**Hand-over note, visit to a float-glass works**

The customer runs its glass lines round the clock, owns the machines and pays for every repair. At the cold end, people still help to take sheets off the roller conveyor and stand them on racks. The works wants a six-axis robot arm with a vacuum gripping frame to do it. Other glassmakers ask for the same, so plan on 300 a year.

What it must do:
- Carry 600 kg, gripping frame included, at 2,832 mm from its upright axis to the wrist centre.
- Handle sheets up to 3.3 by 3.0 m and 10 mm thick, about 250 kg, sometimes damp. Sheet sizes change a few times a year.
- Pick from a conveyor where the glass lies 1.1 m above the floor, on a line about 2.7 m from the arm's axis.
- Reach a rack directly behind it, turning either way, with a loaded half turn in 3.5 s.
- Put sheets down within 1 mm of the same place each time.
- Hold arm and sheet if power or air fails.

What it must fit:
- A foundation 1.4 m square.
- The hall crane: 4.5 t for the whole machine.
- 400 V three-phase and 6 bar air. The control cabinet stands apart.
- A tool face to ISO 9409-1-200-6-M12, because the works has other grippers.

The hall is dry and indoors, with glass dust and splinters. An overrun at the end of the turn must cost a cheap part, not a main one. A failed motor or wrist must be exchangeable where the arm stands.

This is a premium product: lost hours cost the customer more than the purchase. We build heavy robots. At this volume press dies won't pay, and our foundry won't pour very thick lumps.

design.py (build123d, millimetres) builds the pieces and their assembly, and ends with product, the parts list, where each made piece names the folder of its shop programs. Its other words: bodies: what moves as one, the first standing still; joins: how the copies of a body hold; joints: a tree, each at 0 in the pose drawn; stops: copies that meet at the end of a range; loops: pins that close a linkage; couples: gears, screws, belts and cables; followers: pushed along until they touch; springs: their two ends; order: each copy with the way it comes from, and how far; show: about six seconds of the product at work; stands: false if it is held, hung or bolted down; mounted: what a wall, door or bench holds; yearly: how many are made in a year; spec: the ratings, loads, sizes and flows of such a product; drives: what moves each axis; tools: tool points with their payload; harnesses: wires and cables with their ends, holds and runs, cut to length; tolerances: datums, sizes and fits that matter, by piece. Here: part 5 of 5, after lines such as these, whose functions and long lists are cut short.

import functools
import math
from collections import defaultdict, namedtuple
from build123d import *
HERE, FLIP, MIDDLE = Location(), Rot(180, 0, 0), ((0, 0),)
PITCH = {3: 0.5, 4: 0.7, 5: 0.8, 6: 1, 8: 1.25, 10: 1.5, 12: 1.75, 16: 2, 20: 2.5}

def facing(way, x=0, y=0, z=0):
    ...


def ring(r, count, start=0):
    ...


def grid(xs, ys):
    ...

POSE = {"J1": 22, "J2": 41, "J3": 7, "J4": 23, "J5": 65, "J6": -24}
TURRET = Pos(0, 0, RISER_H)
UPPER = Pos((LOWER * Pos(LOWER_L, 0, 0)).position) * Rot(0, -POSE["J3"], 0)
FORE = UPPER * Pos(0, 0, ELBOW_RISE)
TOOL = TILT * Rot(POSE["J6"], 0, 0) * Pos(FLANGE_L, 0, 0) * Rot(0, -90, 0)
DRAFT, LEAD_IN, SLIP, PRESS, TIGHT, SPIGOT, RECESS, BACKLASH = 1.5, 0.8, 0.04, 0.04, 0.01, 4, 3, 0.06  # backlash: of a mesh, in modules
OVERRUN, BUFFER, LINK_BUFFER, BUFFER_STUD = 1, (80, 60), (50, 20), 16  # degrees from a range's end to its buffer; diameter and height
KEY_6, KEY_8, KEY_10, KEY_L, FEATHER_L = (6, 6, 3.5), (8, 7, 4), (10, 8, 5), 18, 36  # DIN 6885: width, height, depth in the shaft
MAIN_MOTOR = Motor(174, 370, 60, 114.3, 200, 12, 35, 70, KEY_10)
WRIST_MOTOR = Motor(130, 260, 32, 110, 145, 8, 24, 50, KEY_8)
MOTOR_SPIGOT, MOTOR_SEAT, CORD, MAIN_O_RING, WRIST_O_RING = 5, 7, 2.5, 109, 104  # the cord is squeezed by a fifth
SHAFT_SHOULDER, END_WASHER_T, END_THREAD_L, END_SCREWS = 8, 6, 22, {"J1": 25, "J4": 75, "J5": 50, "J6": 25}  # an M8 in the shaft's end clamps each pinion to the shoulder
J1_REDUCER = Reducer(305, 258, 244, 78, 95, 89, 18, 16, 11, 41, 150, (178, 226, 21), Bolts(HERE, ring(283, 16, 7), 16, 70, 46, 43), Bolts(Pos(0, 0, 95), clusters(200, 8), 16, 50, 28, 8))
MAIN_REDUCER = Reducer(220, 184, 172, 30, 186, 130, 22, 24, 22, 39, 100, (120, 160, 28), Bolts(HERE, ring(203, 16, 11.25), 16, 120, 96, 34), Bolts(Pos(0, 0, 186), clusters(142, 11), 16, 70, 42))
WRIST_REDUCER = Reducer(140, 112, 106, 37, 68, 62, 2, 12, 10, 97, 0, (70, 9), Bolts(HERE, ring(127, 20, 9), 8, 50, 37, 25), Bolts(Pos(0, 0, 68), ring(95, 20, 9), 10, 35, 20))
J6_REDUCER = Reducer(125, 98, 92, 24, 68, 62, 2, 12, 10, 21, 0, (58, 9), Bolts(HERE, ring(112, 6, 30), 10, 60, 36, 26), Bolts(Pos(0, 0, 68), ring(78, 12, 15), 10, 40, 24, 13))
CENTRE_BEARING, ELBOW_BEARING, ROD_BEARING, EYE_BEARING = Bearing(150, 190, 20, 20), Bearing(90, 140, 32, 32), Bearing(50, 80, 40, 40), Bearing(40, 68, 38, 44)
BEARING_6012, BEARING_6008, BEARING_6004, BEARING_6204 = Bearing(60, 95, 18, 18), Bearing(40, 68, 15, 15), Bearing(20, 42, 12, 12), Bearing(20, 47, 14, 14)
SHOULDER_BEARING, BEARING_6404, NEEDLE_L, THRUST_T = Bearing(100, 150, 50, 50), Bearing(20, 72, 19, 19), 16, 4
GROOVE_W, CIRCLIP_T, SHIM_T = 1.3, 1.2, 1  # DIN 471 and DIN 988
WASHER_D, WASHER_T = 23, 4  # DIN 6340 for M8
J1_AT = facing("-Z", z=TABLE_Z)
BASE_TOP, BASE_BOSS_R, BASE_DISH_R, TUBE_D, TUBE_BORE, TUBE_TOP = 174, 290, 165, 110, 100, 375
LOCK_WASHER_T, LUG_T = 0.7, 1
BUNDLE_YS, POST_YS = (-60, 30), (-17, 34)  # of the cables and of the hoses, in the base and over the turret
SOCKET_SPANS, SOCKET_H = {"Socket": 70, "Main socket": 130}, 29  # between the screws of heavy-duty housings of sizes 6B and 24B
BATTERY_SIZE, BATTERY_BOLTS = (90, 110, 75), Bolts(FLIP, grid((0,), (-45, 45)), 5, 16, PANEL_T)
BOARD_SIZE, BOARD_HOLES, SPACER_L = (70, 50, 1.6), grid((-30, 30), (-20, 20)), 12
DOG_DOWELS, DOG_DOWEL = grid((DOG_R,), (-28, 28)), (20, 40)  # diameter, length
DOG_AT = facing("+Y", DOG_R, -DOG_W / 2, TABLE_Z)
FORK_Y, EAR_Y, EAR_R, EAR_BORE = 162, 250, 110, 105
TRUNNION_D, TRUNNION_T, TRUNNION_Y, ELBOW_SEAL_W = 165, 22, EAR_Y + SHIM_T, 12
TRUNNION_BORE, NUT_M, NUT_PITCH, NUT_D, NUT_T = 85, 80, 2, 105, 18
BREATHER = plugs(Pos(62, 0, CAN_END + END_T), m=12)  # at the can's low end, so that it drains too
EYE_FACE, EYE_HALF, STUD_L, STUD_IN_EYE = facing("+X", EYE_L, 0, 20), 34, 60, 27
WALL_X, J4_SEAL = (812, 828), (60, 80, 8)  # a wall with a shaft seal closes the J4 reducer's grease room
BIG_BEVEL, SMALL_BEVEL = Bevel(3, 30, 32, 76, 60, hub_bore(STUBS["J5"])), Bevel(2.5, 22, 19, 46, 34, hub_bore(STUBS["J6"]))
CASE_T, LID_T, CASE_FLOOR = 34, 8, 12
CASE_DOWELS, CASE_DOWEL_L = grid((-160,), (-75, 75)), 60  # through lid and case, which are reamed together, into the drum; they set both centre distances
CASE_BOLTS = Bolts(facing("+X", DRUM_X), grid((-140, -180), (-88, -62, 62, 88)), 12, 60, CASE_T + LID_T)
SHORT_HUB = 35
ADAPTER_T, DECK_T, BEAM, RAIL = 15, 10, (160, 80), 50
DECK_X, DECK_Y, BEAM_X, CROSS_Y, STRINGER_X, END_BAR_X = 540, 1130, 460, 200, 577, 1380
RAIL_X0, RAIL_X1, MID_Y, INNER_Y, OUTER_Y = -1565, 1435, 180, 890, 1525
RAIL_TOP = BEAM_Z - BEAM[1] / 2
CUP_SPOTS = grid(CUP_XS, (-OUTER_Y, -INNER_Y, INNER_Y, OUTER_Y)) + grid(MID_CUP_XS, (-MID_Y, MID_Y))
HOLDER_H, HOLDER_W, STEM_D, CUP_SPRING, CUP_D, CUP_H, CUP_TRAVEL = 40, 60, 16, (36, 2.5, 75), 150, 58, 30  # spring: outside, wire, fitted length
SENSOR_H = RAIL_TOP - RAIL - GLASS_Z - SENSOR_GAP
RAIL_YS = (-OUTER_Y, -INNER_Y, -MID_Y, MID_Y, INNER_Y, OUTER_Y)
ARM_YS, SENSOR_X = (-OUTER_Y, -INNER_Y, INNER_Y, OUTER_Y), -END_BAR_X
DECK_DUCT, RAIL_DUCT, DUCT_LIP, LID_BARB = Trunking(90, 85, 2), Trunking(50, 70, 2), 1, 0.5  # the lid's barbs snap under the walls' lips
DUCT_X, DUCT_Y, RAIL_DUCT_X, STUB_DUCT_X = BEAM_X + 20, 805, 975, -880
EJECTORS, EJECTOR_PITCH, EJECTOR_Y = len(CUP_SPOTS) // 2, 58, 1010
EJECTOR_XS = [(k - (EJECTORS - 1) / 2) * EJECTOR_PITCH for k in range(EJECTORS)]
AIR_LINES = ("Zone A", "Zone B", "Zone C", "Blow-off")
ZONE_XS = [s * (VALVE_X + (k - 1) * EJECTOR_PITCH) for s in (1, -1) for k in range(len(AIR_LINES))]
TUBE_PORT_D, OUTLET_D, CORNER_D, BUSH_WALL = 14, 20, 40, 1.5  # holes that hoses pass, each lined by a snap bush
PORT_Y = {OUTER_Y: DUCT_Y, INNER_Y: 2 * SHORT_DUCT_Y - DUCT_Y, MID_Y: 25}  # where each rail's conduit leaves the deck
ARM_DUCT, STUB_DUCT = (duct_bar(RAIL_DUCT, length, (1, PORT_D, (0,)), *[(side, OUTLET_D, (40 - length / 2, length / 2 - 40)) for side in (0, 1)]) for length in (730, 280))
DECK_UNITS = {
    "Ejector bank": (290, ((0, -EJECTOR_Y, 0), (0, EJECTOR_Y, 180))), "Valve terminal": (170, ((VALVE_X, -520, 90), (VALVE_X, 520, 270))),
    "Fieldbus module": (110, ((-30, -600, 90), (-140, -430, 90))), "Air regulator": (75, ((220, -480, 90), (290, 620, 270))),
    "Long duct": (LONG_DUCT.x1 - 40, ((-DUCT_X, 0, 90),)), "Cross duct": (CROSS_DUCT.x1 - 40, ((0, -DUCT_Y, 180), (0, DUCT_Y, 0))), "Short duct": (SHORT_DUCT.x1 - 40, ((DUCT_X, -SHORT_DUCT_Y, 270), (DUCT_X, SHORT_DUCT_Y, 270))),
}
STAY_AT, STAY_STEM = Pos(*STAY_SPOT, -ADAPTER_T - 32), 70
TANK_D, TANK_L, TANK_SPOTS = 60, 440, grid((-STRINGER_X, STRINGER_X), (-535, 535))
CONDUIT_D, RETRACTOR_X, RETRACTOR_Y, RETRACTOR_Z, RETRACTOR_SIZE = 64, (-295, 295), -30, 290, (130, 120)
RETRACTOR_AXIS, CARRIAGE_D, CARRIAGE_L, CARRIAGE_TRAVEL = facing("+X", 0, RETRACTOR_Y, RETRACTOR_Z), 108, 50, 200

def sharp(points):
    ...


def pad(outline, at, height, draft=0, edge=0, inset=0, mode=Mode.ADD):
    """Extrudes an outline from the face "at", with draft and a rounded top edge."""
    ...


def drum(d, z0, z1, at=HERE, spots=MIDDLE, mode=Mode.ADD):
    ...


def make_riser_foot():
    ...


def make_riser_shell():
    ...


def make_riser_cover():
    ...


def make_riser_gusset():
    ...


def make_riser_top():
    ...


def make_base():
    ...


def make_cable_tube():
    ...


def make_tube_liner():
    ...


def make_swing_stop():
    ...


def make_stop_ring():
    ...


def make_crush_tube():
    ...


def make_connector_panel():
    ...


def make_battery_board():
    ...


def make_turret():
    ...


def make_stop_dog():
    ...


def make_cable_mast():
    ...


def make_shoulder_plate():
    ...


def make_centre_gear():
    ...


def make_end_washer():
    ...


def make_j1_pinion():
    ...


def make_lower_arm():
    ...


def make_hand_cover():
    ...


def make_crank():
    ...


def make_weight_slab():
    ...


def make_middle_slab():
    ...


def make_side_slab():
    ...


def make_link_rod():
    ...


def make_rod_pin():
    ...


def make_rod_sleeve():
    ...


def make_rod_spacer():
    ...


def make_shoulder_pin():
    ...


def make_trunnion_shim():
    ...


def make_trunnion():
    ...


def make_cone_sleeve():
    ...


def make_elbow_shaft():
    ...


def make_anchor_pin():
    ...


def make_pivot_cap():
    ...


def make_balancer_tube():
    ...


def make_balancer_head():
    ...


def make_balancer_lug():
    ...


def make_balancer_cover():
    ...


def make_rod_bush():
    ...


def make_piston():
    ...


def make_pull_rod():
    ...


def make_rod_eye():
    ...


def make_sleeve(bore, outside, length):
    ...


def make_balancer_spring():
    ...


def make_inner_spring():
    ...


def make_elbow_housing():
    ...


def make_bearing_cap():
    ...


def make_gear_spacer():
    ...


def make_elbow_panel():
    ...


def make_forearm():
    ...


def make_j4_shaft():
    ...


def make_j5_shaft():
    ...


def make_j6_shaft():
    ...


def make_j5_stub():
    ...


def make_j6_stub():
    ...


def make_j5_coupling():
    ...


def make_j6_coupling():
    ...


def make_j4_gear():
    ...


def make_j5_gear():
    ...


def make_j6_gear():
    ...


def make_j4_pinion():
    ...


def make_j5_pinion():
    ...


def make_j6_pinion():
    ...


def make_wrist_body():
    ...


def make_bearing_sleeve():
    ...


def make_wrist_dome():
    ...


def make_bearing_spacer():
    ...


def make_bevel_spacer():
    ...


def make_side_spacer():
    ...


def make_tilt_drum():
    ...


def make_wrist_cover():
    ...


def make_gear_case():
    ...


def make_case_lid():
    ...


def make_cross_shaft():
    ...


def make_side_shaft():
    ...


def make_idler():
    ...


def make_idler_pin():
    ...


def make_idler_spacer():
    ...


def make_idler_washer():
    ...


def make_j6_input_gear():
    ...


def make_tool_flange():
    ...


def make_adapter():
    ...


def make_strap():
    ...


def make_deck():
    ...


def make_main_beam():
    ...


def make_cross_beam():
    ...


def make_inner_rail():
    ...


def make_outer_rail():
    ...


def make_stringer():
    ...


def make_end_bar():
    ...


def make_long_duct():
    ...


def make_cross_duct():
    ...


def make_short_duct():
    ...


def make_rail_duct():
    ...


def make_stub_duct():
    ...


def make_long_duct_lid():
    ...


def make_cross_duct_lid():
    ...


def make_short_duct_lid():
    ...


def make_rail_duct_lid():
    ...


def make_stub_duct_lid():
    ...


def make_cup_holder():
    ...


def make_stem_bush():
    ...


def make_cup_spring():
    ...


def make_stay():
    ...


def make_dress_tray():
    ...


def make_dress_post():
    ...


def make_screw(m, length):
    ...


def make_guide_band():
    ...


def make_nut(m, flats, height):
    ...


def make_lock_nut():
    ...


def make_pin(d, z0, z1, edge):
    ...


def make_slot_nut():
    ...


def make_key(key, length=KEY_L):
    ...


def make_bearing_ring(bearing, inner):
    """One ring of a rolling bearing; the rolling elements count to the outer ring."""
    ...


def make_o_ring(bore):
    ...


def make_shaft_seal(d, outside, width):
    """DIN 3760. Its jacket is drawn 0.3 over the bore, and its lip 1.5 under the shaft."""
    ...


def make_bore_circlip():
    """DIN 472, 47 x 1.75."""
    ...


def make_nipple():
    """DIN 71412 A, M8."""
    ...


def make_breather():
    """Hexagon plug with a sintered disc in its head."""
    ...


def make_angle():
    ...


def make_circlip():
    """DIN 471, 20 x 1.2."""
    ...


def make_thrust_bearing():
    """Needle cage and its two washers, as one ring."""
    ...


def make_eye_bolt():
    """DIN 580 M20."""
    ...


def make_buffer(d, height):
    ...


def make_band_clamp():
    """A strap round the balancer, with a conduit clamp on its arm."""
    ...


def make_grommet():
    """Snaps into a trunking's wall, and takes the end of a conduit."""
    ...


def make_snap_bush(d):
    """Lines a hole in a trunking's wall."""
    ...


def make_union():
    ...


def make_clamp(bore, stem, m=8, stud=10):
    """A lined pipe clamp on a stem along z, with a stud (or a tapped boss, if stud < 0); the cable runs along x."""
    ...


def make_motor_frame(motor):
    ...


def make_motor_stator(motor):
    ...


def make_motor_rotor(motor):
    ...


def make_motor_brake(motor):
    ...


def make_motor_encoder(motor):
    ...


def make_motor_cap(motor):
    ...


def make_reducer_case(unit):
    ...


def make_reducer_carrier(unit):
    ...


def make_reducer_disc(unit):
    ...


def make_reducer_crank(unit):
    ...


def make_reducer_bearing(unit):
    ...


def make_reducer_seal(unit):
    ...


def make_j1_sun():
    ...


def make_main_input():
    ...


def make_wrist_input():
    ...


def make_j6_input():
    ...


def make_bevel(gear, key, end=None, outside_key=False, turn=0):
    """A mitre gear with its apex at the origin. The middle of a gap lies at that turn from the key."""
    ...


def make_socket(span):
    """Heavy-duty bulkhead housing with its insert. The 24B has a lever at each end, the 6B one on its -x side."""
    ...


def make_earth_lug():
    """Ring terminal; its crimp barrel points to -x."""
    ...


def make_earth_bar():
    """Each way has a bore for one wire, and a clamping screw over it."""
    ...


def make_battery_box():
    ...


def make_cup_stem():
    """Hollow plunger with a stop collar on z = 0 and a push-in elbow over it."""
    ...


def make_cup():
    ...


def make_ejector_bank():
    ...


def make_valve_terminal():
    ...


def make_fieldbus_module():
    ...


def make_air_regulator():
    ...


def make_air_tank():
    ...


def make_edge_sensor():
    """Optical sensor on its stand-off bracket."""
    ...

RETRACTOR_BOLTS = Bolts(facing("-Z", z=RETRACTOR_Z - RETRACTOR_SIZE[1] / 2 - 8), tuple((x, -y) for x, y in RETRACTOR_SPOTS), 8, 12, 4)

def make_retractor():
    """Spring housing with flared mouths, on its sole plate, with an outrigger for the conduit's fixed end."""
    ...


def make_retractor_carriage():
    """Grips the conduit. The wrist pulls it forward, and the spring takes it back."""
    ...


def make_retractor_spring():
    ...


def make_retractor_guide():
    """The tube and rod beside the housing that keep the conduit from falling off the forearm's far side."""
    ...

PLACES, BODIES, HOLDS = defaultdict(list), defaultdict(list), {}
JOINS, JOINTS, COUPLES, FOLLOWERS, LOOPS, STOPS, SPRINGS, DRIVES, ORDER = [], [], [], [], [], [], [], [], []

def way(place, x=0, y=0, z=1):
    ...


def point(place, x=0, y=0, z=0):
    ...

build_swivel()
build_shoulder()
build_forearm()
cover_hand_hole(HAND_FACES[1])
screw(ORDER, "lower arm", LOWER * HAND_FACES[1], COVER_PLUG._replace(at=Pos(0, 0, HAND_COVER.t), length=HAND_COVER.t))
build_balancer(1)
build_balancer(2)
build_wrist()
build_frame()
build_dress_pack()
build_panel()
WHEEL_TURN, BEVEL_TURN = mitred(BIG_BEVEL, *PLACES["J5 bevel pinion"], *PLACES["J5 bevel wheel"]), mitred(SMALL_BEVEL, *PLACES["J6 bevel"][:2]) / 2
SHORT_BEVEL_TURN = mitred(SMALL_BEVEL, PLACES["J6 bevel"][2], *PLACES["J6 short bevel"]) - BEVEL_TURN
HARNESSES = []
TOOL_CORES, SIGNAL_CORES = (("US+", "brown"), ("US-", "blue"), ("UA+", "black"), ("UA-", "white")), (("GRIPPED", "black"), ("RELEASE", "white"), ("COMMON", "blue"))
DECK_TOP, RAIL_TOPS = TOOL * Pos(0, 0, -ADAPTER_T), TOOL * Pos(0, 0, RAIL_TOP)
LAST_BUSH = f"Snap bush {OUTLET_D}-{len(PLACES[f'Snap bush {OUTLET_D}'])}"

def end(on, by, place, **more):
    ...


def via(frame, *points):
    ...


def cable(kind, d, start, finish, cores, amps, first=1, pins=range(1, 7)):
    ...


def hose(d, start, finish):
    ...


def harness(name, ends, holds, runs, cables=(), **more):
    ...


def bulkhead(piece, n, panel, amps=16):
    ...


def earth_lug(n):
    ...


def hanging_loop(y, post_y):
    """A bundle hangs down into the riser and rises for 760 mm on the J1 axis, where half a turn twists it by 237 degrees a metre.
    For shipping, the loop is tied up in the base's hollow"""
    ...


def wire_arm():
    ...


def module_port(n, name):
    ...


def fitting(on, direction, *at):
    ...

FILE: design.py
def wire_dress_pack():
    # The ranges are the bare arm's. With frame and conduit on, the controller keeps J4 and J6 within 90 degrees and J5 from 0 to 75
    ends = {"fieldbus": bulkhead("Socket", 3, "Connector panel-1"), "bus": module_port(1, "bus in"), "supply": module_port(1, "supply in"), "signals": module_port(1, "X3"), "earth": earth_lug(2)}
    ends |= {name: end(f"Socket-{n}", "heavy-duty", PLACES["Socket"][n - 1] * Pos(0, 0, SOCKET_H), row=way(UPPER), keyed="coding pins") for name, n in (("tool", 1), ("io", 2))}
    for n in (1, 2):
        ends |= {f"air {n}": end(f"Air union-{n}", "fitting", PLACES["Air union"][n - 1] * facing("-Z", z=-24)), f"regulator {n}": end(f"Air regulator-{n}", "fitting", PLACES["Air regulator"][n - 1] * facing("+X", 62, 0, 40))}
    conduit = lambda *route: {"via": list(route), "cover": "conduit 48"}
    runs = [
        ["fieldbus", 311, "base hoses"], ["air 1", 296, "base hoses"], ["air 2", 296, "base hoses"],
        ["base hoses", *hanging_loop(BUNDLE_YS[1], POST_YS[1]), "post hoses"], ["post hoses", 400, *via(TURRET, (-25, 70, 520), (-125, 160, 585)), "far mast"],
        conduit("far mast", 1700, *via(TURRET, (-140, 480, 960), (-30, 580, 1170), (200, 595, 1270), (500, 595, 1295)), "band"),
        conduit("band", 1450, *via(TURRET, (960, 595, 1270), (1110, 560, 1480), (1140, 510, 1800)), *via(FORE, (-5, 400, 60)), "tray"),
        ["tray", 600, *via(FORE, (-10, -100, 165), (-90, -260, 215)), "return"],
        ["tool", 880, *via(UPPER, (-500, -215, 130), (-300, -210, 130), (-120, -220, 220), (-90, -260, 400)), "return"],
        ["io", 900, *via(UPPER, (-550, -215, 140), (-380, -220, 150), (-200, -230, 260), (-150, -270, 420)), "return"],
        conduit("return", 1090, *via(FORE, (-560, -330, 225), (-720, -170, 235), (-560, -15, 270), (-335, RETRACTOR_Y, RETRACTOR_Z)), "carriage"),
        conduit("carriage", 2310, *via(FORE, (330, RETRACTOR_Y, RETRACTOR_Z), (1000, -100, 235), (1330, -130, 335), (1620, -170, 410)), "stay"),
        ["stay", 690, *via(DECK_TOP, (440, -170, 90), (250, -270, 20)), "earth"],
        ["stay", 570, *via(DECK_TOP, (450, -200, 110), (280, -280, 45)), "regulator 1"], ["stay", 950, *via(DECK_TOP, (440, -90, 90), (320, 150, 110), (290, 400, 60)), "regulator 2"],
        *[["stay", 885 + 10 * k, *via(DECK_TOP, (440, -190, 110), (250, -300 - 15 * k, 120), (60, -450 - 15 * k, 200)), name] for k, name in enumerate(("supply", "bus", "signals"))],
    ]
    cables = [
        hose(12, "air 1", "regulator 1"), hose(12, "air 2", "regulator 2"), {"kind": "green Cat6 robot cable", "d": 6.5, "from": "fieldbus", "to": "bus"},
        cable("4x0.75 green robot cable", 6.8, "tool", "supply", TOOL_CORES, 2, pins=(1, 3, 4, 2)), cable("3x0.25 robot cable", 4.5, "io", "signals", SIGNAL_CORES, 0.2, pins=(4, 2, 3)),
    ]
    harness("Dress pack", ends, ("base hoses", "post hoses", "far mast", "band", "tray", "return", "carriage", "stay"), runs, cables,
            wires=[["PE", "tool.PE", "earth.1", "2.5 mm2 green-yellow flex"]], after="@retractor")


def jumper(name, kind, start, length, finish, *points):
    harness(name, {"a": start, "b": finish}, (), [["a", length, *via(DECK_TOP, *points), "b"]], [{**kind, "from": "a", "to": "b"}], after=LAST_BUSH)


def wire_deck():
    air, link, level = hose(8, "a", "b"), {"kind": "green M12 cable", "d": 6, "amps": 1}, DECK_DUCT[1] / 2
    jumper("Module link", link, module_port(1, "bus out"), 360, module_port(2, "bus in"), (-40, -545, 175), (-100, -400, 185))
    jumper("Module supply", {**link, "amps": 2}, module_port(1, "supply out"), 415, module_port(2, "supply in"), (-75, -535, 215), (-145, -385, 215))
    for n, s in ((1, -1), (2, 1)):
        (x, y, _), (u, v, _) = DECK_UNITS["Air regulator"][1][n - 1], DECK_UNITS["Valve terminal"][1][n - 1]
        regulator, valves, tank_top = f"Air regulator-{n}", f"Valve terminal-{n}", RAIL_TOP + ADAPTER_T + RAIL + TANK_D + 8
        jumper(f"Feed {n}", air, fitting(regulator, "-X", x - 30, y + 45 * s, 25), 590 - 25 * s, fitting(valves, "+X", u + 55, v + 130 * s, 25), (60, 735 * s, 15), (-110, 735 * s, 15))
        jumper(f"Right tank {n}", air, fitting(regulator, "+X", x + 30, y, 60), 625 - x, fitting(f"Air tank-{n + 2}", "+Z", STRINGER_X, y, tank_top), (420, y, 105), (540, y, 105))
        jumper(f"Left tank {n}", air, fitting(valves, "+Z", u - 35, v + 130 * s, 70), 355, fitting(f"Air tank-{n}", "+Z", -STRINGER_X, v + 130 * s, tank_top), (-390, v + 130 * s, 130), (-540, v + 130 * s, 105))
        jumper(f"Valve link {n}", link, module_port(2, f"X{9 - n}"), (215, 1085)[n - 1], end(valves, "M12 5", DECK_TOP * Pos(u, v - 130 * s, 70)), *([(-225, -405, 175)] if s < 0 else [(-75, -380, 160), (-110, -280, 130), (-300, -60, 20), (-300, 130, 20), (u, 320, 165)]))
        bank, inward, outward = f"Ejector bank-{n}", *("+Y", "-Y")[::-s]
        through_duct = lambda x: [(x, s * (DUCT_Y + beyond), level) for beyond in (-50, 50)]
        for k, (line, x) in enumerate(zip(AIR_LINES, ZONE_XS)):
            jumper(f"{line} {n}", air, fitting(valves, outward, u + 28 * k - 42, v + 155 * s, 34), (302, 302, 310, 332)[k], fitting(bank, inward, x, s * (EJECTOR_Y - 40), 20), *through_duct(x))
        across = [(70, -660, 170), (160, -690, 80)] if s < 0 else [(-10, -650, 190), (90, -560, 130), (140, -370, 40), (290, -310, 20), (300, 200, 20), (ZONE_XS[-1], 520, 20)]
        switches = end(bank, "M8 4", DECK_TOP * facing(inward, ZONE_XS[-1], s * (EJECTOR_Y - 40), 20))
        jumper(f"Vacuum switches {n}", link, module_port(1, f"X{n}"), (535, 1995)[n - 1], switches, *across, *through_duct(ZONE_XS[-1]))


def wire_rail(side, y):
    """The tubes of the cups on one half of a rail, with the sensor's cable."""
    s, name, level = math.copysign(1, y), f"{'Right' if side > 0 else 'Left'} rail {RAIL_YS.index(y) + 1}", DECK_DUCT[1] / 2
    cups = sorted((abs(x), n) for n, (x, v) in enumerate(CUP_SPOTS, 1) if v == y and x * side > 0)
    holds, port = [key for key in (f"deck {side} {y}", f"rail {side} {y}") if key in HOLDS], PORT_Y[abs(y)]
    deck = lambda *points: via(DECK_TOP, *[(side * a, s * b, c) for a, b, c in points])
    rail = lambda *points: via(RAIL_TOPS, *[(side * a, y + b, c) for a, b, c in points])
    middle, bar = (-STUB_DUCT_X, STUB_DUCT) if abs(y) == MID_Y else (RAIL_DUCT_X, ARM_DUCT)
    inner, outer = (middle + u for u, _ in bar.cuts[0].spots)
    outlet = lambda hole: rail((middle, 0, 35), (hole, 8, 35), (hole, -65, 35))
    ends, runs, cables = {}, [], []

    def run(start, points, finish):
        """Cut to the way through its points, less what it saves at the corners."""
        spots = [(ends | HOLDS)[start]["at"], *points, (ends | HOLDS)[finish]["at"]]
        return [start, 5 * round(sum(map(math.dist, spots, spots[1:])) / 5 - 1.6 * len(points)), *points, finish]

    for (x, n), ejector in zip(cups, EJECTOR_XS[EJECTORS // 2 + {MID_Y: 0, INNER_Y: 1, OUTER_Y: 4}[abs(y)]:]):
        source, cup, lane = f"ejector {n}", f"cup {n}", (ejector - 200) / 8
        ends |= {source: fitting(f"Ejector bank-{1 + (y > 0)}", "+Z", side * ejector, s * (EJECTOR_Y - 42), 60), cup: end(f"Cup stem-{n}", "fitting", PLACES["Cup stem"][n - 1] * facing("-X", -22, 0, 25))}
        cables.append(hose(6, source, cup))
        route = deck((ejector, EJECTOR_Y - 42, 118), (ejector, DUCT_Y + 90, level), (ejector, DUCT_Y + lane / 2, level))
        route += deck((DUCT_X + lane, DUCT_Y + lane / 2, level), (DUCT_X + lane, port if holds else 300, level)) * (abs(y) != OUTER_Y)
        hole = outer if x > 1000 or bar is STUB_DUCT else inner
        loop = rail((hole + 20 * math.copysign(1, hole - x), -150, 35), ((hole + x) / 2, -190, 28), (x, -145, 20)) if x > STRINGER_X else rail((STRINGER_X + 50, -130, -20), (x + 90, -185, -15), (x, -150, 20))
        if holds:
            runs.append(run(source, route, holds[0]))
            runs.append(run(holds[1], outlet(hole) + loop, cup))
        else:
            runs.append(run(source, route + rail((STRINGER_X + 60, -150, 120)) + loop[1:], cup))
    if side < 0 and y in ARM_YS:
        k = ARM_YS.index(y)
        ends |= {"input": module_port(2, ("X1", "X3", "X2", "X4")[k]), "sensor": end(f"Edge sensor-{k + 1}", "lead", PLACES["Edge sensor"][k] * facing("+Y", 0, 28, SENSOR_H - 25))}
        cables.append({"kind": "sensor cable", "d": 4, "amps": 0.05, "from": "input", "to": "sensor"})
        start, across = DECK_TOP.inverse() * Pos(ends["input"]["at"]), 5 * k - 8 - PORT_Y[INNER_Y]
        route = via(DECK_TOP, (start.position.X, start.position.Y, 150), (-350, across, 110), (-400, across, level), *[(30 - DUCT_X - 5 * k, across, level), (30 - DUCT_X - 5 * k, s * port, level)] * (y != -INNER_Y))
        runs += [{"via": run("input", route, holds[0]), "dressed": True}, run(holds[1], outlet(outer) + rail((outer + 30, -85, -20), (-SENSOR_X, -65, 25 - RAIL - SENSOR_H)), "sensor")]
    if holds:
        runs.append({"via": [holds[0], {OUTER_Y: 930, INNER_Y: 715, MID_Y: 450}[abs(y)], *via(RAIL_TOPS, (side * (0.3 * STRINGER_X + 0.7 * middle), s * (0.72 * port + 0.28 * abs(y)), 120)), holds[1]], "cover": "conduit 29"})
    harness(name, ends, holds, runs, cables, after=LAST_BUSH)


wire_arm()
wire_dress_pack()
wire_deck()
for rail_half in grid((-1, 1), RAIL_YS):
    wire_rail(*rail_half)

# ---------------------------------------------------------------- materials and bought units
YELLOW, DARK, GREY, BLACK, RED, BLACKENED = "#f7c600 paint", "#45403d paint", "#a9a6a2 paint", "#1b1a1a paint", "#c8201a plastic", "blackened steel"
DUCTILE, MILD, C45, ALLOY, PROFILE, PLATE_ALLOY = "ductile iron", "mild steel S235", "steel C45", "alloy steel 42CrMo4", "aluminium 6063-T6", "aluminium 6061-T6"
MADE = (
    (MILD, GREY, "Riser foot, Riser shell, Riser gusset, Riser top, Riser cover"),
    (DUCTILE, DARK, "Base"),
    (MILD, DARK, "Connector panel, Adapter, Swing stop, Stop ring, Crush tube"),
    (DUCTILE, YELLOW, "Turret, Shoulder plate, Lower arm, Crank, Link rod, Elbow housing, Forearm, Wrist body, Tilt drum, Gear case"),
    (MILD, YELLOW, "Stop dog, Cable mast, Hand cover, Weight slab, Middle slab, Side slab, Elbow panel, Balancer tube, Balancer head, Balancer lug, Balancer cover, Rod eye"),
    (PLATE_ALLOY, YELLOW, "Wrist dome, Wrist cover"),
    (MILD, BLACK, "Case lid, Dress post, Strap"),
    (ALLOY, BLACK, "Stay"),
    (MILD, "steel", "Cable tube, Piston, Trunnion shim"),
    (C45, "steel", "Bearing sleeve, Bevel spacer, Side spacer, Idler spacer, Rod spacer, End washer, Cone sleeve, Gear spacer"),
    ("hardened shaft steel", "steel", "Pull rod"),
    (C45, BLACKENED, "Pivot cap, Tool flange, Idler washer, Bearing cap"),
    (ALLOY, BLACKENED, "Trunnion, Elbow shaft, Rod pin, Rod sleeve, Anchor pin, Shoulder pin"),
    (ALLOY, "steel", "Centre gear, J4 shaft, Cross shaft, J5 stub, J5 coupling, J6 coupling, Idler pin"),
    ("case-hardening steel 16MnCr5", "steel", "J1 pinion, J4 gear, J5 gear, J6 gear, J4 pinion, J5 pinion, J6 pinion, Idler, J6 input gear, Side shaft, J5 shaft, J6 shaft, J6 stub"),
    ("phosphor bronze", "bronze", "Rod bush"),
    ("acetal (POM)", "black plastic", "Tube liner, Stem bush"),
    ("spring steel", BLACK, "Balancer spring, Inner spring, Cup spring"),
    (PLATE_ALLOY, "aluminium", "Deck, Dress tray, Bearing spacer"),
    (PROFILE, "aluminium", "Main beam, Cross beam, Inner rail, Outer rail, Stringer, End bar, Cup holder"),
    ("PVC", "#bdb8b2 plastic", "Long duct, Cross duct, Short duct, Rail duct, Stub duct, Long duct lid, Cross duct lid, Short duct lid, Rail duct lid, Stub duct lid"),
    ("FR4", "green plastic", "Battery board"),
)
WELDED = ("Riser foot", "Riser shell", "Riser gusset", "Riser top", "Balancer tube", "Balancer head", "Balancer lug", "Swing stop", "Stop ring")
PIECES = {name: {"folder": name.lower().replace(" ", "_"), "material": material, "finish": finish} for material, finish, names in MADE for name in names.split(", ")}


def female(*patterns):
    return [{"male": False, "d": d, "pitch": PITCH[d], "from": point(at, x, y), "to": point(at, x, y, -depth)} for bolts in patterns for _, at, d, depth, spots in bolts.tapped() for x, y in spots]


def thread(d, z0, z1, male=True, pitch=None):
    return [{"male": male, "d": d, "pitch": pitch or PITCH[d], "from": [0, 0, z0], "to": [0, 0, z1]}]


def buy(name, what, grams, finish="steel", material="steel", threads=None):
    PIECES[name] = {"bought": what, "grams": grams, "finish": finish, "material": material, **({"threads": threads} if threads else {})}


for name in PLACES:
    if name.startswith("Screw"):
        PIECES[name] = {"bought": name.replace("Screw", "ISO4762"), "finish": BLACKENED}
    elif name.startswith("Clamp"):
        bore, stem = map(int, name.split()[1].split("x"))
        buy(name, f"lined cable clamp {bore} mm on a {stem} mm stand-off with M8 stud", round(0.04 * bore**2 + 0.6 * stem), "black plastic", "aluminium", thread(8, 0, -10))
STANDARD = {
    "Dowel": "ISO2338 12x30", "Base dowel": "ISO2338 20x60", "Case dowel": f"ISO2338 12x{CASE_DOWEL_L}", "Nut M16": "ISO4032 M16", "Nut M20": "ISO4032 M20",
    "Main O-ring": f"ORING {MAIN_O_RING}x{CORD}", "Wrist O-ring": f"ORING {WRIST_O_RING}x{CORD}",
}
# Reducers, covers and flanges close the grease rooms on a film of flange sealant, which isn't drawn
for name, what in STANDARD.items():
    PIECES[name] = {"bought": what}
for size, motor, what, grams in (
    ("Main", MAIN_MOTOR, "AC servo motor 5.5 kW 53 Nm 3000 rpm 400 V with 24 V brake and absolute encoder", (9000, 17000, 11000, 4000, 400, 300)),
    ("Wrist", WRIST_MOTOR, "AC servo motor 3 kW 18 Nm 4000 rpm 400 V with 24 V brake and absolute encoder", (3500, 6000, 3800, 2000, 300, 120)),
):
    for piece, finish, material, g in zip(("frame", "stator", "rotor", "brake", "encoder", "cap"), (BLACK, "copper", "steel", "steel", "black plastic", RED), ("aluminium", "steel", "steel", "steel", "aluminium", "PA6-GF30"), grams):
        buy(f"{size} motor {piece}", what, g, finish, material, thread(8, -motor.reach, END_THREAD_L - motor.reach, False) if piece == "rotor" else None)

for size, unit, what, grams in (
    ("J1", J1_REDUCER, "hollow two-stage cycloidal reducer 42:1, 8800 Nm", (5000, 54000, 76000, 12500, 2800, 300, 2300)),
    ("Main", MAIN_REDUCER, "two-stage cycloidal reducer 220:1, 8800 Nm", (3800, 42000, 70000, 11000, 4200, 200, 3800)),
    ("Wrist", WRIST_REDUCER, "hollow cycloidal reducer 97:1, 3400 Nm", (650, 10000, 9900, 2400, 700, 60)),
    ("J6", J6_REDUCER, "cycloidal reducer 21:1, 1750 Nm", (900, 8700, 7900, 1700, 600, 50)),
):
    for piece, g in zip(("input", "case", "carrier", "disc", "bearing", "seal", "crankshaft"), grams):
        buy(f"{size} reducer {piece}", what, g, BLACK if piece in ("case", "carrier", "seal") else "steel", threads=female(unit.hub_bolts) if piece == "carrier" else None)
for name, what, grams in (
    ("Centre bearing", "ball bearing 61830 C3, 150 x 190 x 20", 1400), ("Elbow bearing", "tapered roller bearing 32018, 90 x 140 x 32", 1750),
    ("Shoulder bearing", "sealed spherical roller bearing 24020-2RS C3, 100 x 150 x 50", 3150),
    ("Rod bearing", "sealed cylindrical roller bearing NNF 5010, 50 x 80 x 40", 750), ("Eye bearing", "sealed cylindrical roller bearing NNF 5008, 40 x 68 x 38, with two 3 mm spacer rings", 560),
    ("Bearing 6012", "ball bearing 6012-2RS C4, 60 x 95 x 18", 420), ("Bearing 6008", "ball bearing 6008-2RS C4, 40 x 68 x 15", 190), ("Bearing 6404", "open ball bearing 6404 C4, 20 x 72 x 19", 400),
    ("Bearing 6004", "open ball bearing 6004 C4, 20 x 42 x 12", 70), ("Bearing 6204", "open ball bearing 6204 C4, 20 x 47 x 14", 110),
):
    buy(f"{name} inner", what, 0.3 * grams)
    buy(f"{name} outer", what, 0.7 * grams)
buy("Needle bearing 47", "needle roller bearing HK4016", 40)
buy("Needle bearing 26", "needle roller bearing HK2016", 19)
buy("Thrust bearing", "needle thrust bearing AXK 2035 with two AS washers", 14)
buy("Shaft steady", "drive-tube steady: sintered bush 21 mm in a rubber holder", 15, "black rubber", "rubber NBR")
buy("Shim 20", "shim ring DIN 988 20 x 28 x 1", 2)
buy("Shim 40", "shim ring DIN 988 40 x 50 x 1", 6)
buy("Circlip", "circlip DIN 471 20 x 1.2", 1.3, BLACKENED, "spring steel")
buy("Bore circlip", "circlip DIN 472 47 x 1.75", 6, BLACKENED, "spring steel")
PIECES["Circlip"]["flexible"] = PIECES["Bore circlip"]["flexible"] = True
buy("Thrust washer 20", "sintered bronze thrust washer 20 x 36 x 1.5", 8, "bronze", "phosphor bronze")
buy("Thrust washer 40", "sintered bronze thrust washer 40 x 62 x 1.5", 20, "bronze", "phosphor bronze")
buy("Washer", "hardened washer DIN 6340 8.4 x 23 x 4", 11, BLACKENED)
buy("Guide band", "piston guide band 9.7 x 2.5, bronze-filled PTFE, cut to half a turn", 30, "#6b5a3a plastic", "PTFE")
buy("Dog dowel", "hardened dowel pin ISO 8734 {} m6 x {}".format(*DOG_DOWEL), 98)
buy("Stud", f"stud bolt DIN 976 M20 x {STUD_L}, class 10.9, rolled thread", 125, BLACKENED, threads=thread(20, 0, -STUD_L))
buy("Lock nut", f"shaft nut KMK 16, M{NUT_M} x {NUT_PITCH}, with locking insert", 450, BLACKENED, threads=thread(NUT_M, 0, NUT_T, False, NUT_PITCH))
buy("Breather", "sintered bronze breather plug M12", 14, "brass", "brass", thread(BREATHER.m, 0, -8))
buy("Nipple", "grease nipple DIN 71412 A M8", 4, "zinc steel", threads=thread(8, 0, -5.5))
for name, gear, grams in (("J5 bevel pinion", BIG_BEVEL, 700), ("J5 bevel wheel", BIG_BEVEL, 700), ("J6 bevel", SMALL_BEVEL, 200), ("J6 short bevel", SMALL_BEVEL, 170)):
    buy(name, f"hardened and ground mitre gear, module {gear.module}, {gear.teeth} teeth", grams)
buy("Angle", "die-cast angle bracket 80 x 80 for 8 mm slots", 320, "aluminium", "aluminium")
buy("Slot nut", "T-slot nut M8 for an 8 mm slot", 18, threads=thread(8, -3, -10, False))
buy("Key 6", "parallel key DIN 6885 A 6 x 6 x 18", 5)
buy("Key 8", "parallel key DIN 6885 A 8 x 7 x 18", 7)
buy("Feather key 6", "parallel key DIN 6885 A 6 x 6 x 36", 10)
buy("Feather key 8", "parallel key DIN 6885 A 8 x 7 x 36", 15)
buy("Elbow seal", "rotary shaft seal 105 x 140 x 12", 120, "black rubber", "rubber NBR")
buy("J4 seal", "rotary shaft seal 60 x 80 x 8", 35, "black rubber", "rubber NBR")
buy("Tube seal", "rotary shaft seal 110 x 140 x 12", 110, "black rubber", "rubber NBR")
buy("Eye bolt", "eye bolt DIN 580 M20", 450, BLACKENED, threads=thread(20, 0, -30))
for name, (d, height), grams in (("Buffer", BUFFER, 450), ("Link buffer", LINK_BUFFER, 90)):
    buy(name, f"urethane buffer {d} x {height} with M12 stud", grams, "black rubber", threads=thread(12, 0, -BUFFER_STUD))
buy("Socket", "heavy-duty bulkhead housing 6B with insert", 130, GREY, "aluminium")
buy("Main socket", "heavy-duty bulkhead housing 24B with modular insert, 500 V 40 A", 380, GREY, "aluminium")
buy("Earth lock washer", "serrated lock washer DIN 6798 A 6.4", 0.4, material="spring steel")
buy("Earth bar", "brass earth bar, ten ways to 16 mm2", 190, "brass", "brass")
buy("Earth lug", "ring terminal DIN 46234 for M6", 2, "copper", "copper")
buy("Battery box", "battery box 6 V with four alkaline D cells", 850, "black plastic", "ABS", female(BATTERY_BOLTS))
buy("Board spacer", "hexagon spacer M3 x 12, male and female", 2, "brass", "brass", thread(3, 0, -3) + thread(3, SPACER_L, SPACER_L - 7, False))
buy("Cup stem", "spring plunger stem 16 mm with push-in elbow", 240, threads=thread(12, -HOLDER_H - CUP_SPRING[2], -HOLDER_H - CUP_SPRING[2] - 14))
buy("Cup", "suction plate 150 mm for glass, EPDM on aluminium", 420, "#2a2727 plastic", "aluminium", thread(12, 0, -16, False))
buy("Ejector bank", "bank of 14 vacuum ejectors in three zones, with check valves, blow-off, and vacuum switches on one IO-Link node", 4200, "aluminium", "aluminium")
buy("Valve terminal", "valve terminal with IO-Link node, 8 valves, 24 V 12 W", 3100, "#e8e2d8 plastic", "aluminium")
buy("Fieldbus module", "fieldbus IO-Link master 24 V 3 W, eight ports (X5 to X8 class B, 2 A), bus in and out, supply in and out", 700, "#c9c6c0 plastic", "PA6-GF30")
buy("Air regulator", "filter regulator G1/2 with gauge", 900, "#4a4a4c paint", "aluminium")
buy("Air tank", "air reservoir 1 litre, 10 bar, with its foot", 1300, "aluminium", "aluminium")
buy("Edge sensor", "optical glass edge sensor 24 V 1 W on its bracket", 220, "#e8821e plastic", "PA6-GF30")
RETRACTOR = f"dress pack retractor with return spring, {CARRIAGE_TRAVEL} mm stroke"
buy("Retractor", RETRACTOR, 5200, "#4a4542 plastic", "aluminium", female(RETRACTOR_BOLTS))
buy("Retractor guide", RETRACTOR, 3400, "#e6e2dc paint", "aluminium")
buy("Retractor carriage", RETRACTOR, 330, "black plastic", "PA6-GF30")
buy("Retractor spring", RETRACTOR, 750, material="spring steel")
buy("Band clamp", "band clamp 290 mm with conduit clamp 64 mm", 1100, "black plastic", "aluminium")
buy("Grommet", "snap-in conduit grommet 25 / 39 mm", 25, "black rubber", "rubber EPDM")
for d in (TUBE_PORT_D, OUTLET_D, CORNER_D):
    buy(f"Snap bush {d}", f"open rubber grommet for a {d} mm hole in a 2 mm wall", d / 16, "grey rubber", "rubber EPDM")
buy("Air union", "bulkhead union M16 for 12 mm hose", 60, "brass", "brass", thread(16, 0, -24))
buy("Stay clamp", "conduit clamp 64 mm with M20 boss", 420, "black plastic", "aluminium", thread(20, 0, 20, False))


def make_board_spacer():
    with BuildPart() as part:
        pad(sharp(ring(3.17, 6)), HERE, SPACER_L)
        drum(3, -3, 0)
        drum(3, SPACER_L - 7, SPACER_L, mode=Mode.SUBTRACT)
    return part.part


# J1 to J6 and seconds: the frame comes down level on the conveyor, lifts a sheet, swings round and stands it on the rack.
CYCLE = (
    (0, 60, -20, 0, 70, 0, 1.2), (0, 61, -24, 0, 66, 0, 0.5), (0, 60, -20, 0, 70, 0, 0.5), (60, 36, 4, 0, 45, 0, 1),
    (180, 30, 10, 0, 18, 90, 1.7), (180, 42, 16, 0, 24, 90, 0.7), (*POSE.values(), 2.2),
)

# Dowel holes that can't be reamed through both pieces are held to close positions
CASE_POSITION, DOG_POSITION = 0.022, 0.015
DOWEL_HOLES = {
    "Tilt drum": (CASE_BOLTS.at, CASE_DOWELS, CASE_POSITION), "Gear case": (Pos(0, 0, CASE_T), CASE_DOWELS, CASE_POSITION),
    "Turret": (J1_AT, DOG_DOWELS, DOG_POSITION), "Stop dog": (DOG_AT.inverse() * J1_AT * FLIP, DOG_DOWELS, DOG_POSITION),
}
TOLERANCES = {piece: {"features": [{"at": point(face, x, y, -10), "position": zone} for x, y in spots]} for piece, (face, spots, zone) in DOWEL_HOLES.items()}
TOLERANCES["together"] = [["Base", "Riser top"], ["Gear case", "Case lid"], ["Adapter", "Deck"]]


def placed(name, shape):
    return [place * shape for place in PLACES[name]]


if __name__ == "__main__":
    assembly = Compound(children=[
        *placed("Riser foot", make_riser_foot()),  # Riser foot
        *placed("Riser shell", make_riser_shell()),  # Riser shell
        *placed("Riser cover", make_riser_cover()),  # Riser cover
        *placed("Riser gusset", make_riser_gusset()),  # Riser gusset
        *placed("Riser top", make_riser_top()),  # Riser top
        *placed("Base dowel", make_pin(20, 0, 60, 2)),  # Base dowel
        *placed("J1 reducer input", make_j1_sun()),  # J1 reducer input
        *placed("J1 reducer case", make_reducer_case(J1_REDUCER)),  # J1 reducer case
        *placed("J1 reducer carrier", make_reducer_carrier(J1_REDUCER)),  # J1 reducer carrier
        *placed("J1 reducer disc", make_reducer_disc(J1_REDUCER)),  # J1 reducer disc
        *placed("J1 reducer bearing", make_reducer_bearing(J1_REDUCER)),  # J1 reducer bearing
        *placed("J1 reducer seal", make_reducer_seal(J1_REDUCER)),  # J1 reducer seal
        *placed("J1 reducer crankshaft", make_reducer_crank(J1_REDUCER)),  # J1 reducer crankshaft
        *placed("Centre gear", make_centre_gear()),  # Centre gear
        *placed("Centre bearing inner", make_bearing_ring(CENTRE_BEARING, True)),  # Centre bearing inner
        *placed("Centre bearing outer", make_bearing_ring(CENTRE_BEARING, False)),  # Centre bearing outer
        *placed("Turret", make_turret()),  # Turret
        *placed("Stop dog", make_stop_dog()),  # Stop dog
        *placed("Base", make_base()),  # Base
        *placed("Swing stop", make_swing_stop()),  # Swing stop
        *placed("Stop ring", make_stop_ring()),  # Stop ring
        *placed("Crush tube", make_crush_tube()),  # Crush tube
        *placed("Dog dowel", make_pin(DOG_DOWEL[0] + 2 * TIGHT, 0, DOG_DOWEL[1], 2)),  # Dog dowel
        *placed("Cable tube", make_cable_tube()),  # Cable tube
        *placed("Tube seal", make_shaft_seal(TUBE_D, 140, 12)),  # Tube seal
        *placed("Tube liner", make_tube_liner()),  # Tube liner
        *placed("Clamp 39x80", make_clamp(39, 80)),  # Clamp 39x80
        *placed("Clamp 24x80", make_clamp(24, 80)),  # Clamp 24x80
        *placed("Earth lock washer", make_sleeve(6.4, 11, LOCK_WASHER_T)),  # Earth lock washer
        *placed("Earth lug", make_earth_lug()),  # Earth lug
        *placed("Earth bar", make_earth_bar()),  # Earth bar
        *placed("Eye bolt", make_eye_bolt()),  # Eye bolt
        *placed("Main motor frame", make_motor_frame(MAIN_MOTOR)),  # Main motor frame
        *placed("Main motor stator", make_motor_stator(MAIN_MOTOR)),  # Main motor stator
        *placed("Main motor brake", make_motor_brake(MAIN_MOTOR)),  # Main motor brake
        *placed("Main motor encoder", make_motor_encoder(MAIN_MOTOR)),  # Main motor encoder
        *placed("Main motor cap", make_motor_cap(MAIN_MOTOR)),  # Main motor cap
        *placed("Main motor rotor", make_motor_rotor(MAIN_MOTOR)),  # Main motor rotor
        *placed("J1 pinion", make_j1_pinion()),  # J1 pinion
        *placed("End washer", make_end_washer()),  # End washer
        *placed("Main O-ring", make_o_ring(MAIN_O_RING)),  # Main O-ring
        *placed("Buffer", make_buffer(*BUFFER)),  # Buffer
        *placed("Cable mast", make_cable_mast()),  # Cable mast
        *placed("Clamp 25x30", make_clamp(25, 30)),  # Clamp 25x30
        *placed("Clamp 64x56", make_clamp(64, 56)),  # Clamp 64x56
        *placed("Clamp 39x150", make_clamp(39, 150)),  # Clamp 39x150
        *placed("Clamp 18x30", make_clamp(18, 30)),  # Clamp 18x30
        *placed("Lower arm", make_lower_arm()),  # Lower arm
        *placed("Shoulder pin", make_shoulder_pin()),  # Shoulder pin
        *placed("Shoulder bearing inner", make_bearing_ring(SHOULDER_BEARING, True)),  # Shoulder bearing inner
        *placed("Shoulder bearing outer", make_bearing_ring(SHOULDER_BEARING, False)),  # Shoulder bearing outer
        *placed("Link buffer", make_buffer(*LINK_BUFFER)),  # Link buffer
        *placed("Main reducer input", make_main_input()),  # Main reducer input
        *placed("Main reducer case", make_reducer_case(MAIN_REDUCER)),  # Main reducer case
        *placed("Main reducer carrier", make_reducer_carrier(MAIN_REDUCER)),  # Main reducer carrier
        *placed("Main reducer disc", make_reducer_disc(MAIN_REDUCER)),  # Main reducer disc
        *placed("Main reducer bearing", make_reducer_bearing(MAIN_REDUCER)),  # Main reducer bearing
        *placed("Main reducer seal", make_reducer_seal(MAIN_REDUCER)),  # Main reducer seal
        *placed("Main reducer crankshaft", make_reducer_crank(MAIN_REDUCER)),  # Main reducer crankshaft
        *placed("Shoulder plate", make_shoulder_plate()),  # Shoulder plate
        *placed("Crank", make_crank()),  # Crank
        *placed("Hand cover", make_hand_cover()),  # Hand cover
        *placed("Clamp 39x217", make_clamp(39, 217)),  # Clamp 39x217
        *placed("Elbow housing", make_elbow_housing()),  # Elbow housing
        *placed("Elbow bearing inner", make_bearing_ring(ELBOW_BEARING, True)),  # Elbow bearing inner
        *placed("Elbow bearing outer", make_bearing_ring(ELBOW_BEARING, False)),  # Elbow bearing outer
        *placed("Elbow seal", make_shaft_seal(EAR_BORE, ELBOW_BEARING.outside, ELBOW_SEAL_W)),  # Elbow seal
        *placed("Nipple", make_nipple()),  # Nipple
        *placed("Trunnion shim", make_trunnion_shim()),  # Trunnion shim
        *placed("Clamp 39x36", make_clamp(39, 36)),  # Clamp 39x36
        *placed("Trunnion", make_trunnion()),  # Trunnion
        *placed("Cone sleeve", make_cone_sleeve()),  # Cone sleeve
        *placed("Elbow shaft", make_elbow_shaft()),  # Elbow shaft
        *placed("Lock nut", make_lock_nut()),  # Lock nut
        *placed("Link rod", make_link_rod()),  # Link rod
        *placed("Rod bearing inner", make_bearing_ring(ROD_BEARING, True)),  # Rod bearing inner
        *placed("Rod bearing outer", make_bearing_ring(ROD_BEARING, False)),  # Rod bearing outer
        *placed("Rod pin", make_rod_pin()),  # Rod pin
        *placed("Rod spacer", make_rod_spacer()),  # Rod spacer
        *placed("Rod sleeve", make_rod_sleeve()),  # Rod sleeve
        *placed("Pivot cap", make_pivot_cap()),  # Pivot cap
        *placed("Weight slab", make_weight_slab()),  # Weight slab
        *placed("Middle slab", make_middle_slab()),  # Middle slab
        *placed("Side slab", make_side_slab()),  # Side slab
        *placed("J6 shaft", make_j6_shaft()),  # J6 shaft
        *placed("J5 shaft", make_j5_shaft()),  # J5 shaft
        *placed("Shaft steady", make_sleeve(21.2, 25.6, 30)),  # Shaft steady
        *placed("Needle bearing 26", make_sleeve(20.08, 26, NEEDLE_L)),  # Needle bearing 26
        *placed("J4 shaft", make_j4_shaft()),  # J4 shaft
        *placed("Needle bearing 47", make_sleeve(40.08, 47, NEEDLE_L)),  # Needle bearing 47
        *placed("Bearing 6012 inner", make_bearing_ring(BEARING_6012, True)),  # Bearing 6012 inner
        *placed("Bearing 6012 outer", make_bearing_ring(BEARING_6012, False)),  # Bearing 6012 outer
        *placed("Key 8", make_key(KEY_8)),  # Key 8
        *placed("J4 gear", make_j4_gear()),  # J4 gear
        *placed("J5 gear", make_j5_gear()),  # J5 gear
        *placed("Key 6", make_key(KEY_6)),  # Key 6
        *placed("J6 gear", make_j6_gear()),  # J6 gear
        *placed("Forearm", make_forearm()),  # Forearm
        *placed("Washer", make_sleeve(8.4, WASHER_D, WASHER_T)),  # Washer
        *placed("J4 seal", make_shaft_seal(*J4_SEAL)),  # J4 seal
        *placed("Thrust washer 40", make_sleeve(40.2, 62, 1.5)),  # Thrust washer 40
        *placed("Thrust washer 20", make_sleeve(20.2, 36, 1.5)),  # Thrust washer 20
        *placed("Feather key 8", make_key(KEY_8, FEATHER_L)),  # Feather key 8
        *placed("Feather key 6", make_key(KEY_6, FEATHER_L)),  # Feather key 6
        *placed("Bearing 6004 inner", make_bearing_ring(BEARING_6004, True)),  # Bearing 6004 inner
        *placed("Bearing 6004 outer", make_bearing_ring(BEARING_6004, False)),  # Bearing 6004 outer
        *placed("Gear spacer", make_gear_spacer()),  # Gear spacer
        *placed("Bearing cap", make_bearing_cap()),  # Bearing cap
        *placed("Wrist motor frame", make_motor_frame(WRIST_MOTOR)),  # Wrist motor frame
        *placed("Wrist motor stator", make_motor_stator(WRIST_MOTOR)),  # Wrist motor stator
        *placed("Wrist motor brake", make_motor_brake(WRIST_MOTOR)),  # Wrist motor brake
        *placed("Wrist motor encoder", make_motor_encoder(WRIST_MOTOR)),  # Wrist motor encoder
        *placed("Wrist motor cap", make_motor_cap(WRIST_MOTOR)),  # Wrist motor cap
        *placed("Wrist motor rotor", make_motor_rotor(WRIST_MOTOR)),  # Wrist motor rotor
        *placed("J4 pinion", make_j4_pinion()),  # J4 pinion
        *placed("Wrist O-ring", make_o_ring(WRIST_O_RING)),  # Wrist O-ring
        *placed("J5 pinion", make_j5_pinion()),  # J5 pinion
        *placed("J6 pinion", make_j6_pinion()),  # J6 pinion
        *placed("Elbow panel", make_elbow_panel()),  # Elbow panel
        *placed("Socket", make_socket(SOCKET_SPANS["Socket"])),  # Socket
        *placed("Anchor pin", make_anchor_pin()),  # Anchor pin
        *placed("Balancer tube", make_balancer_tube()),  # Balancer tube
        *placed("Balancer head", make_balancer_head()),  # Balancer head
        *placed("Balancer lug", make_balancer_lug()),  # Balancer lug
        *placed("Eye bearing inner", make_bearing_ring(EYE_BEARING, True)),  # Eye bearing inner
        *placed("Eye bearing outer", make_bearing_ring(EYE_BEARING, False)),  # Eye bearing outer
        *placed("Balancer cover", make_balancer_cover()),  # Balancer cover
        *placed("Rod bush", make_rod_bush()),  # Rod bush
        *placed("Balancer spring", make_balancer_spring()),  # Balancer spring
        *placed("Inner spring", make_inner_spring()),  # Inner spring
        *placed("Pull rod", make_pull_rod()),  # Pull rod
        *placed("Piston", make_piston()),  # Piston
        *placed("Guide band", make_guide_band()),  # Guide band
        *placed("Stud", make_pin(20, -STUD_L, 0, 0.6)),  # Stud
        *placed("Breather", make_breather()),  # Breather
        *placed("Rod eye", make_rod_eye()),  # Rod eye
        *placed("Band clamp", make_band_clamp()),  # Band clamp
        *placed("Wrist reducer input", make_wrist_input()),  # Wrist reducer input
        *placed("Wrist reducer case", make_reducer_case(WRIST_REDUCER)),  # Wrist reducer case
        *placed("Wrist reducer carrier", make_reducer_carrier(WRIST_REDUCER)),  # Wrist reducer carrier
        *placed("Wrist reducer disc", make_reducer_disc(WRIST_REDUCER)),  # Wrist reducer disc
        *placed("Wrist reducer bearing", make_reducer_bearing(WRIST_REDUCER)),  # Wrist reducer bearing
        *placed("Wrist reducer seal", make_reducer_seal(WRIST_REDUCER)),  # Wrist reducer seal
        *placed("Wrist body", make_wrist_body()),  # Wrist body
        *placed("J5 stub", make_j5_stub()),  # J5 stub
        *placed("J6 stub", make_j6_stub()),  # J6 stub
        *placed("J5 coupling", make_j5_coupling()),  # J5 coupling
        *placed("J6 coupling", make_j6_coupling()),  # J6 coupling
        *placed("Bearing sleeve", make_bearing_sleeve()),  # Bearing sleeve
        *placed("Bearing 6008 inner", make_bearing_ring(BEARING_6008, True)),  # Bearing 6008 inner
        *placed("Bearing 6008 outer", make_bearing_ring(BEARING_6008, False)),  # Bearing 6008 outer
        *placed("Shim 40", make_sleeve(40.1, 50, SHIM_T)),  # Shim 40
        *placed("J5 bevel pinion", make_bevel(BIG_BEVEL, KEY_8, 75)),  # J5 bevel pinion
        *placed("Thrust bearing", make_thrust_bearing()),  # Thrust bearing
        *placed("J6 bevel", make_bevel(SMALL_BEVEL, KEY_6, turn=BEVEL_TURN)),  # J6 bevel
        *placed("Cross shaft", make_cross_shaft()),  # Cross shaft
        *placed("Shim 20", make_sleeve(20.1, 28, SHIM_T)),  # Shim 20
        *placed("Bearing 6404 inner", make_bearing_ring(BEARING_6404, True)),  # Bearing 6404 inner
        *placed("Bearing 6404 outer", make_bearing_ring(BEARING_6404, False)),  # Bearing 6404 outer
        *placed("Circlip", make_circlip()),  # Circlip
        *placed("Bearing spacer", make_bearing_spacer()),  # Bearing spacer
        *placed("Wrist dome", make_wrist_dome()),  # Wrist dome
        *placed("J5 bevel wheel", make_bevel(BIG_BEVEL, KEY_8, outside_key=True, turn=WHEEL_TURN)),  # J5 bevel wheel
        *placed("Tilt drum", make_tilt_drum()),  # Tilt drum
        *placed("Side spacer", make_side_spacer()),  # Side spacer
        *placed("Gear case", make_gear_case()),  # Gear case
        *placed("Side shaft", make_side_shaft()),  # Side shaft
        *placed("Bevel spacer", make_bevel_spacer()),  # Bevel spacer
        *placed("Idler pin", make_idler_pin()),  # Idler pin
        *placed("Bearing 6204 inner", make_bearing_ring(BEARING_6204, True)),  # Bearing 6204 inner
        *placed("Bearing 6204 outer", make_bearing_ring(BEARING_6204, False)),  # Bearing 6204 outer
        *placed("Idler", make_idler()),  # Idler
        *placed("Bore circlip", make_bore_circlip()),  # Bore circlip
        *placed("Idler spacer", make_idler_spacer()),  # Idler spacer
        *placed("Idler washer", make_idler_washer()),  # Idler washer
        *placed("Case dowel", make_pin(12, 0, CASE_DOWEL_L, 1.2)),  # Case dowel
        *placed("Case lid", make_case_lid()),  # Case lid
        *placed("J6 short bevel", make_bevel(SMALL_BEVEL, KEY_6, SHORT_HUB, turn=SHORT_BEVEL_TURN)),  # J6 short bevel
        *placed("Wrist cover", make_wrist_cover()),  # Wrist cover
        *placed("J6 reducer input", make_j6_input()),  # J6 reducer input
        *placed("J6 reducer case", make_reducer_case(J6_REDUCER)),  # J6 reducer case
        *placed("J6 reducer carrier", make_reducer_carrier(J6_REDUCER)),  # J6 reducer carrier
        *placed("J6 reducer disc", make_reducer_disc(J6_REDUCER)),  # J6 reducer disc
        *placed("J6 reducer bearing", make_reducer_bearing(J6_REDUCER)),  # J6 reducer bearing
        *placed("J6 reducer seal", make_reducer_seal(J6_REDUCER)),  # J6 reducer seal
        *placed("J6 input gear", make_j6_input_gear()),  # J6 input gear
        *placed("Tool flange", make_tool_flange()),  # Tool flange
        *placed("Cross beam", make_cross_beam()),  # Cross beam
        *placed("Slot nut", make_slot_nut()),  # Slot nut
        *placed("Main beam", make_main_beam()),  # Main beam
        *placed("Angle", make_angle()),  # Angle
        *placed("Inner rail", make_inner_rail()),  # Inner rail
        *placed("Stringer", make_stringer()),  # Stringer
        *placed("Outer rail", make_outer_rail()),  # Outer rail
        *placed("End bar", make_end_bar()),  # End bar
        *placed("Rail duct", make_rail_duct()),  # Rail duct
        *placed("Stub duct", make_stub_duct()),  # Stub duct
        *placed("Edge sensor", make_edge_sensor()),  # Edge sensor
        *placed("Air tank", make_air_tank()),  # Air tank
        *placed("Cup holder", make_cup_holder()),  # Cup holder
        *placed("Stem bush", make_stem_bush()),  # Stem bush
        *placed("Cup stem", make_cup_stem()),  # Cup stem
        *placed("Cup spring", make_cup_spring()),  # Cup spring
        *placed("Cup", make_cup()),  # Cup
        *placed("Deck", make_deck()),  # Deck
        *placed("Ejector bank", make_ejector_bank()),  # Ejector bank
        *placed("Valve terminal", make_valve_terminal()),  # Valve terminal
        *placed("Fieldbus module", make_fieldbus_module()),  # Fieldbus module
        *placed("Air regulator", make_air_regulator()),  # Air regulator
        *placed("Long duct", make_long_duct()),  # Long duct
        *placed("Cross duct", make_cross_duct()),  # Cross duct
        *placed("Short duct", make_short_duct()),  # Short duct
        *placed("Long duct lid", make_long_duct_lid()),  # Long duct lid
        *placed("Cross duct lid", make_cross_duct_lid()),  # Cross duct lid
        *placed("Short duct lid", make_short_duct_lid()),  # Short duct lid
        *placed("Rail duct lid", make_rail_duct_lid()),  # Rail duct lid
        *placed("Stub duct lid", make_stub_duct_lid()),  # Stub duct lid
        *placed("Snap bush 14", make_snap_bush(TUBE_PORT_D)),  # Snap bush 14
        *placed("Snap bush 20", make_snap_bush(OUTLET_D)),  # Snap bush 20
        *placed("Snap bush 40", make_snap_bush(CORNER_D)),  # Snap bush 40
        *placed("Grommet", make_grommet()),  # Grommet
        *placed("Stay", make_stay()),  # Stay
        *placed("Nut M20", make_nut(20, 30, 18)),  # Nut M20
        *placed("Stay clamp", make_clamp(CONDUIT_D, STAY_STEM, 20, -20)),  # Stay clamp
        *placed("Dowel", make_pin(12, 0, 30, 1.2)),  # Dowel
        *placed("Adapter", make_adapter()),  # Adapter
        *placed("Strap", make_strap()),  # Strap
        *placed("Dress tray", make_dress_tray()),  # Dress tray
        *placed("Retractor", make_retractor()),  # Retractor
        *placed("Retractor carriage", make_retractor_carriage()),  # Retractor carriage
        *placed("Retractor spring", make_retractor_spring()),  # Retractor spring
        *placed("Retractor guide", make_retractor_guide()),  # Retractor guide
        *placed("Dress post", make_dress_post()),  # Dress post
        *placed("Connector panel", make_connector_panel()),  # Connector panel
        *placed("Main socket", make_socket(SOCKET_SPANS["Main socket"])),  # Main socket
        *placed("Battery box", make_battery_box()),  # Battery box
        *placed("Air union", make_union()),  # Air union
        *placed("Nut M16", make_nut(16, 24, 14.8)),  # Nut M16
        *placed("Board spacer", make_board_spacer()),  # Board spacer
        *placed("Battery board", make_battery_board()),  # Battery board
        *placed("Screw M3x6", make_screw(3, 6)),  # Screw M3x6
        *placed("Screw M4x8", make_screw(4, 8)),  # Screw M4x8
        *placed("Screw M5x12", make_screw(5, 12)),  # Screw M5x12
        *placed("Screw M5x16", make_screw(5, 16)),  # Screw M5x16
        *placed("Screw M5x25", make_screw(5, 25)),  # Screw M5x25
        *placed("Screw M6x12", make_screw(6, 12)),  # Screw M6x12
        *placed("Screw M6x20", make_screw(6, 20)),  # Screw M6x20
        *placed("Screw M8x8", make_screw(8, 8)),  # Screw M8x8
        *placed("Screw M8x10", make_screw(8, 10)),  # Screw M8x10
        *placed("Screw M8x12", make_screw(8, 12)),  # Screw M8x12
        *placed("Screw M8x16", make_screw(8, 16)),  # Screw M8x16
        *placed("Screw M8x20", make_screw(8, 20)),  # Screw M8x20
        *placed("Screw M8x25", make_screw(8, 25)),  # Screw M8x25
        *placed("Screw M8x30", make_screw(8, 30)),  # Screw M8x30
        *placed("Screw M8x50", make_screw(8, 50)),  # Screw M8x50
        *placed("Screw M8x65", make_screw(8, 65)),  # Screw M8x65
        *placed("Screw M8x70", make_screw(8, 70)),  # Screw M8x70
        *placed("Screw M8x75", make_screw(8, 75)),  # Screw M8x75
        *placed("Screw M8x80", make_screw(8, 80)),  # Screw M8x80
        *placed("Screw M8x120", make_screw(8, 120)),  # Screw M8x120
        *placed("Screw M10x12", make_screw(10, 12)),  # Screw M10x12
        *placed("Screw M10x25", make_screw(10, 25)),  # Screw M10x25
        *placed("Screw M10x30", make_screw(10, 30)),  # Screw M10x30
        *placed("Screw M10x35", make_screw(10, 35)),  # Screw M10x35
        *placed("Screw M10x40", make_screw(10, 40)),  # Screw M10x40
        *placed("Screw M10x60", make_screw(10, 60)),  # Screw M10x60
        *placed("Screw M12x12", make_screw(12, 12)),  # Screw M12x12
        *placed("Screw M12x35", make_screw(12, 35)),  # Screw M12x35
        *placed("Screw M12x40", make_screw(12, 40)),  # Screw M12x40
        *placed("Screw M12x45", make_screw(12, 45)),  # Screw M12x45
        *placed("Screw M12x60", make_screw(12, 60)),  # Screw M12x60
        *placed("Screw M12x90", make_screw(12, 90)),  # Screw M12x90
        *placed("Screw M16x20", make_screw(16, 20)),  # Screw M16x20
        *placed("Screw M16x35", make_screw(16, 35)),  # Screw M16x35
        *placed("Screw M16x50", make_screw(16, 50)),  # Screw M16x50
        *placed("Screw M16x70", make_screw(16, 70)),  # Screw M16x70
        *placed("Screw M16x80", make_screw(16, 80)),  # Screw M16x80
        *placed("Screw M16x120", make_screw(16, 120)),  # Screw M16x120
        *placed("Screw M20x16", make_screw(20, 16)),  # Screw M20x16
        *placed("Screw M20x50", make_screw(20, 50)),  # Screw M20x50
        *placed("Screw M20x65", make_screw(20, 65)),  # Screw M20x65
        *placed("Screw M20x200", make_screw(20, 200)),  # Screw M20x200
    ])

product = {
    "name": "Six-axis glass-handling robot with vacuum frame",
    "yearly": 300,
    "pieces": PIECES, "bodies": dict(BODIES), "joins": JOINS, "joints": JOINTS, "couples": COUPLES, "followers": FOLLOWERS, "loops": LOOPS, "stops": STOPS, "springs": SPRINGS,
    "drives": DRIVES, "order": ORDER, "harnesses": HARNESSES,
    "tools": [{"on": "Tool flange-1", "at": point(TOOL), "payload_kg": 600}],
    "tolerances": TOLERANCES,
    "stands": False, "mounted": ["Riser foot-1"],
    "show": [{"move": {axis: angle - POSE[axis] for axis, angle in zip(POSE, angles)}, "seconds": seconds} for *angles, seconds in CYCLE],
    "spec": {"grams": 3_610_000, "volts": 400, "mates": [["Tool flange-1", "PCD 200"]],
             "flows": [{"of": "air", "bar": 0.6, "in": point(PLACES["Cup"][0], z=-30), "out": point(PLACES["Cup stem"][0], -18, 0, 25), "bore": 3}]},
}
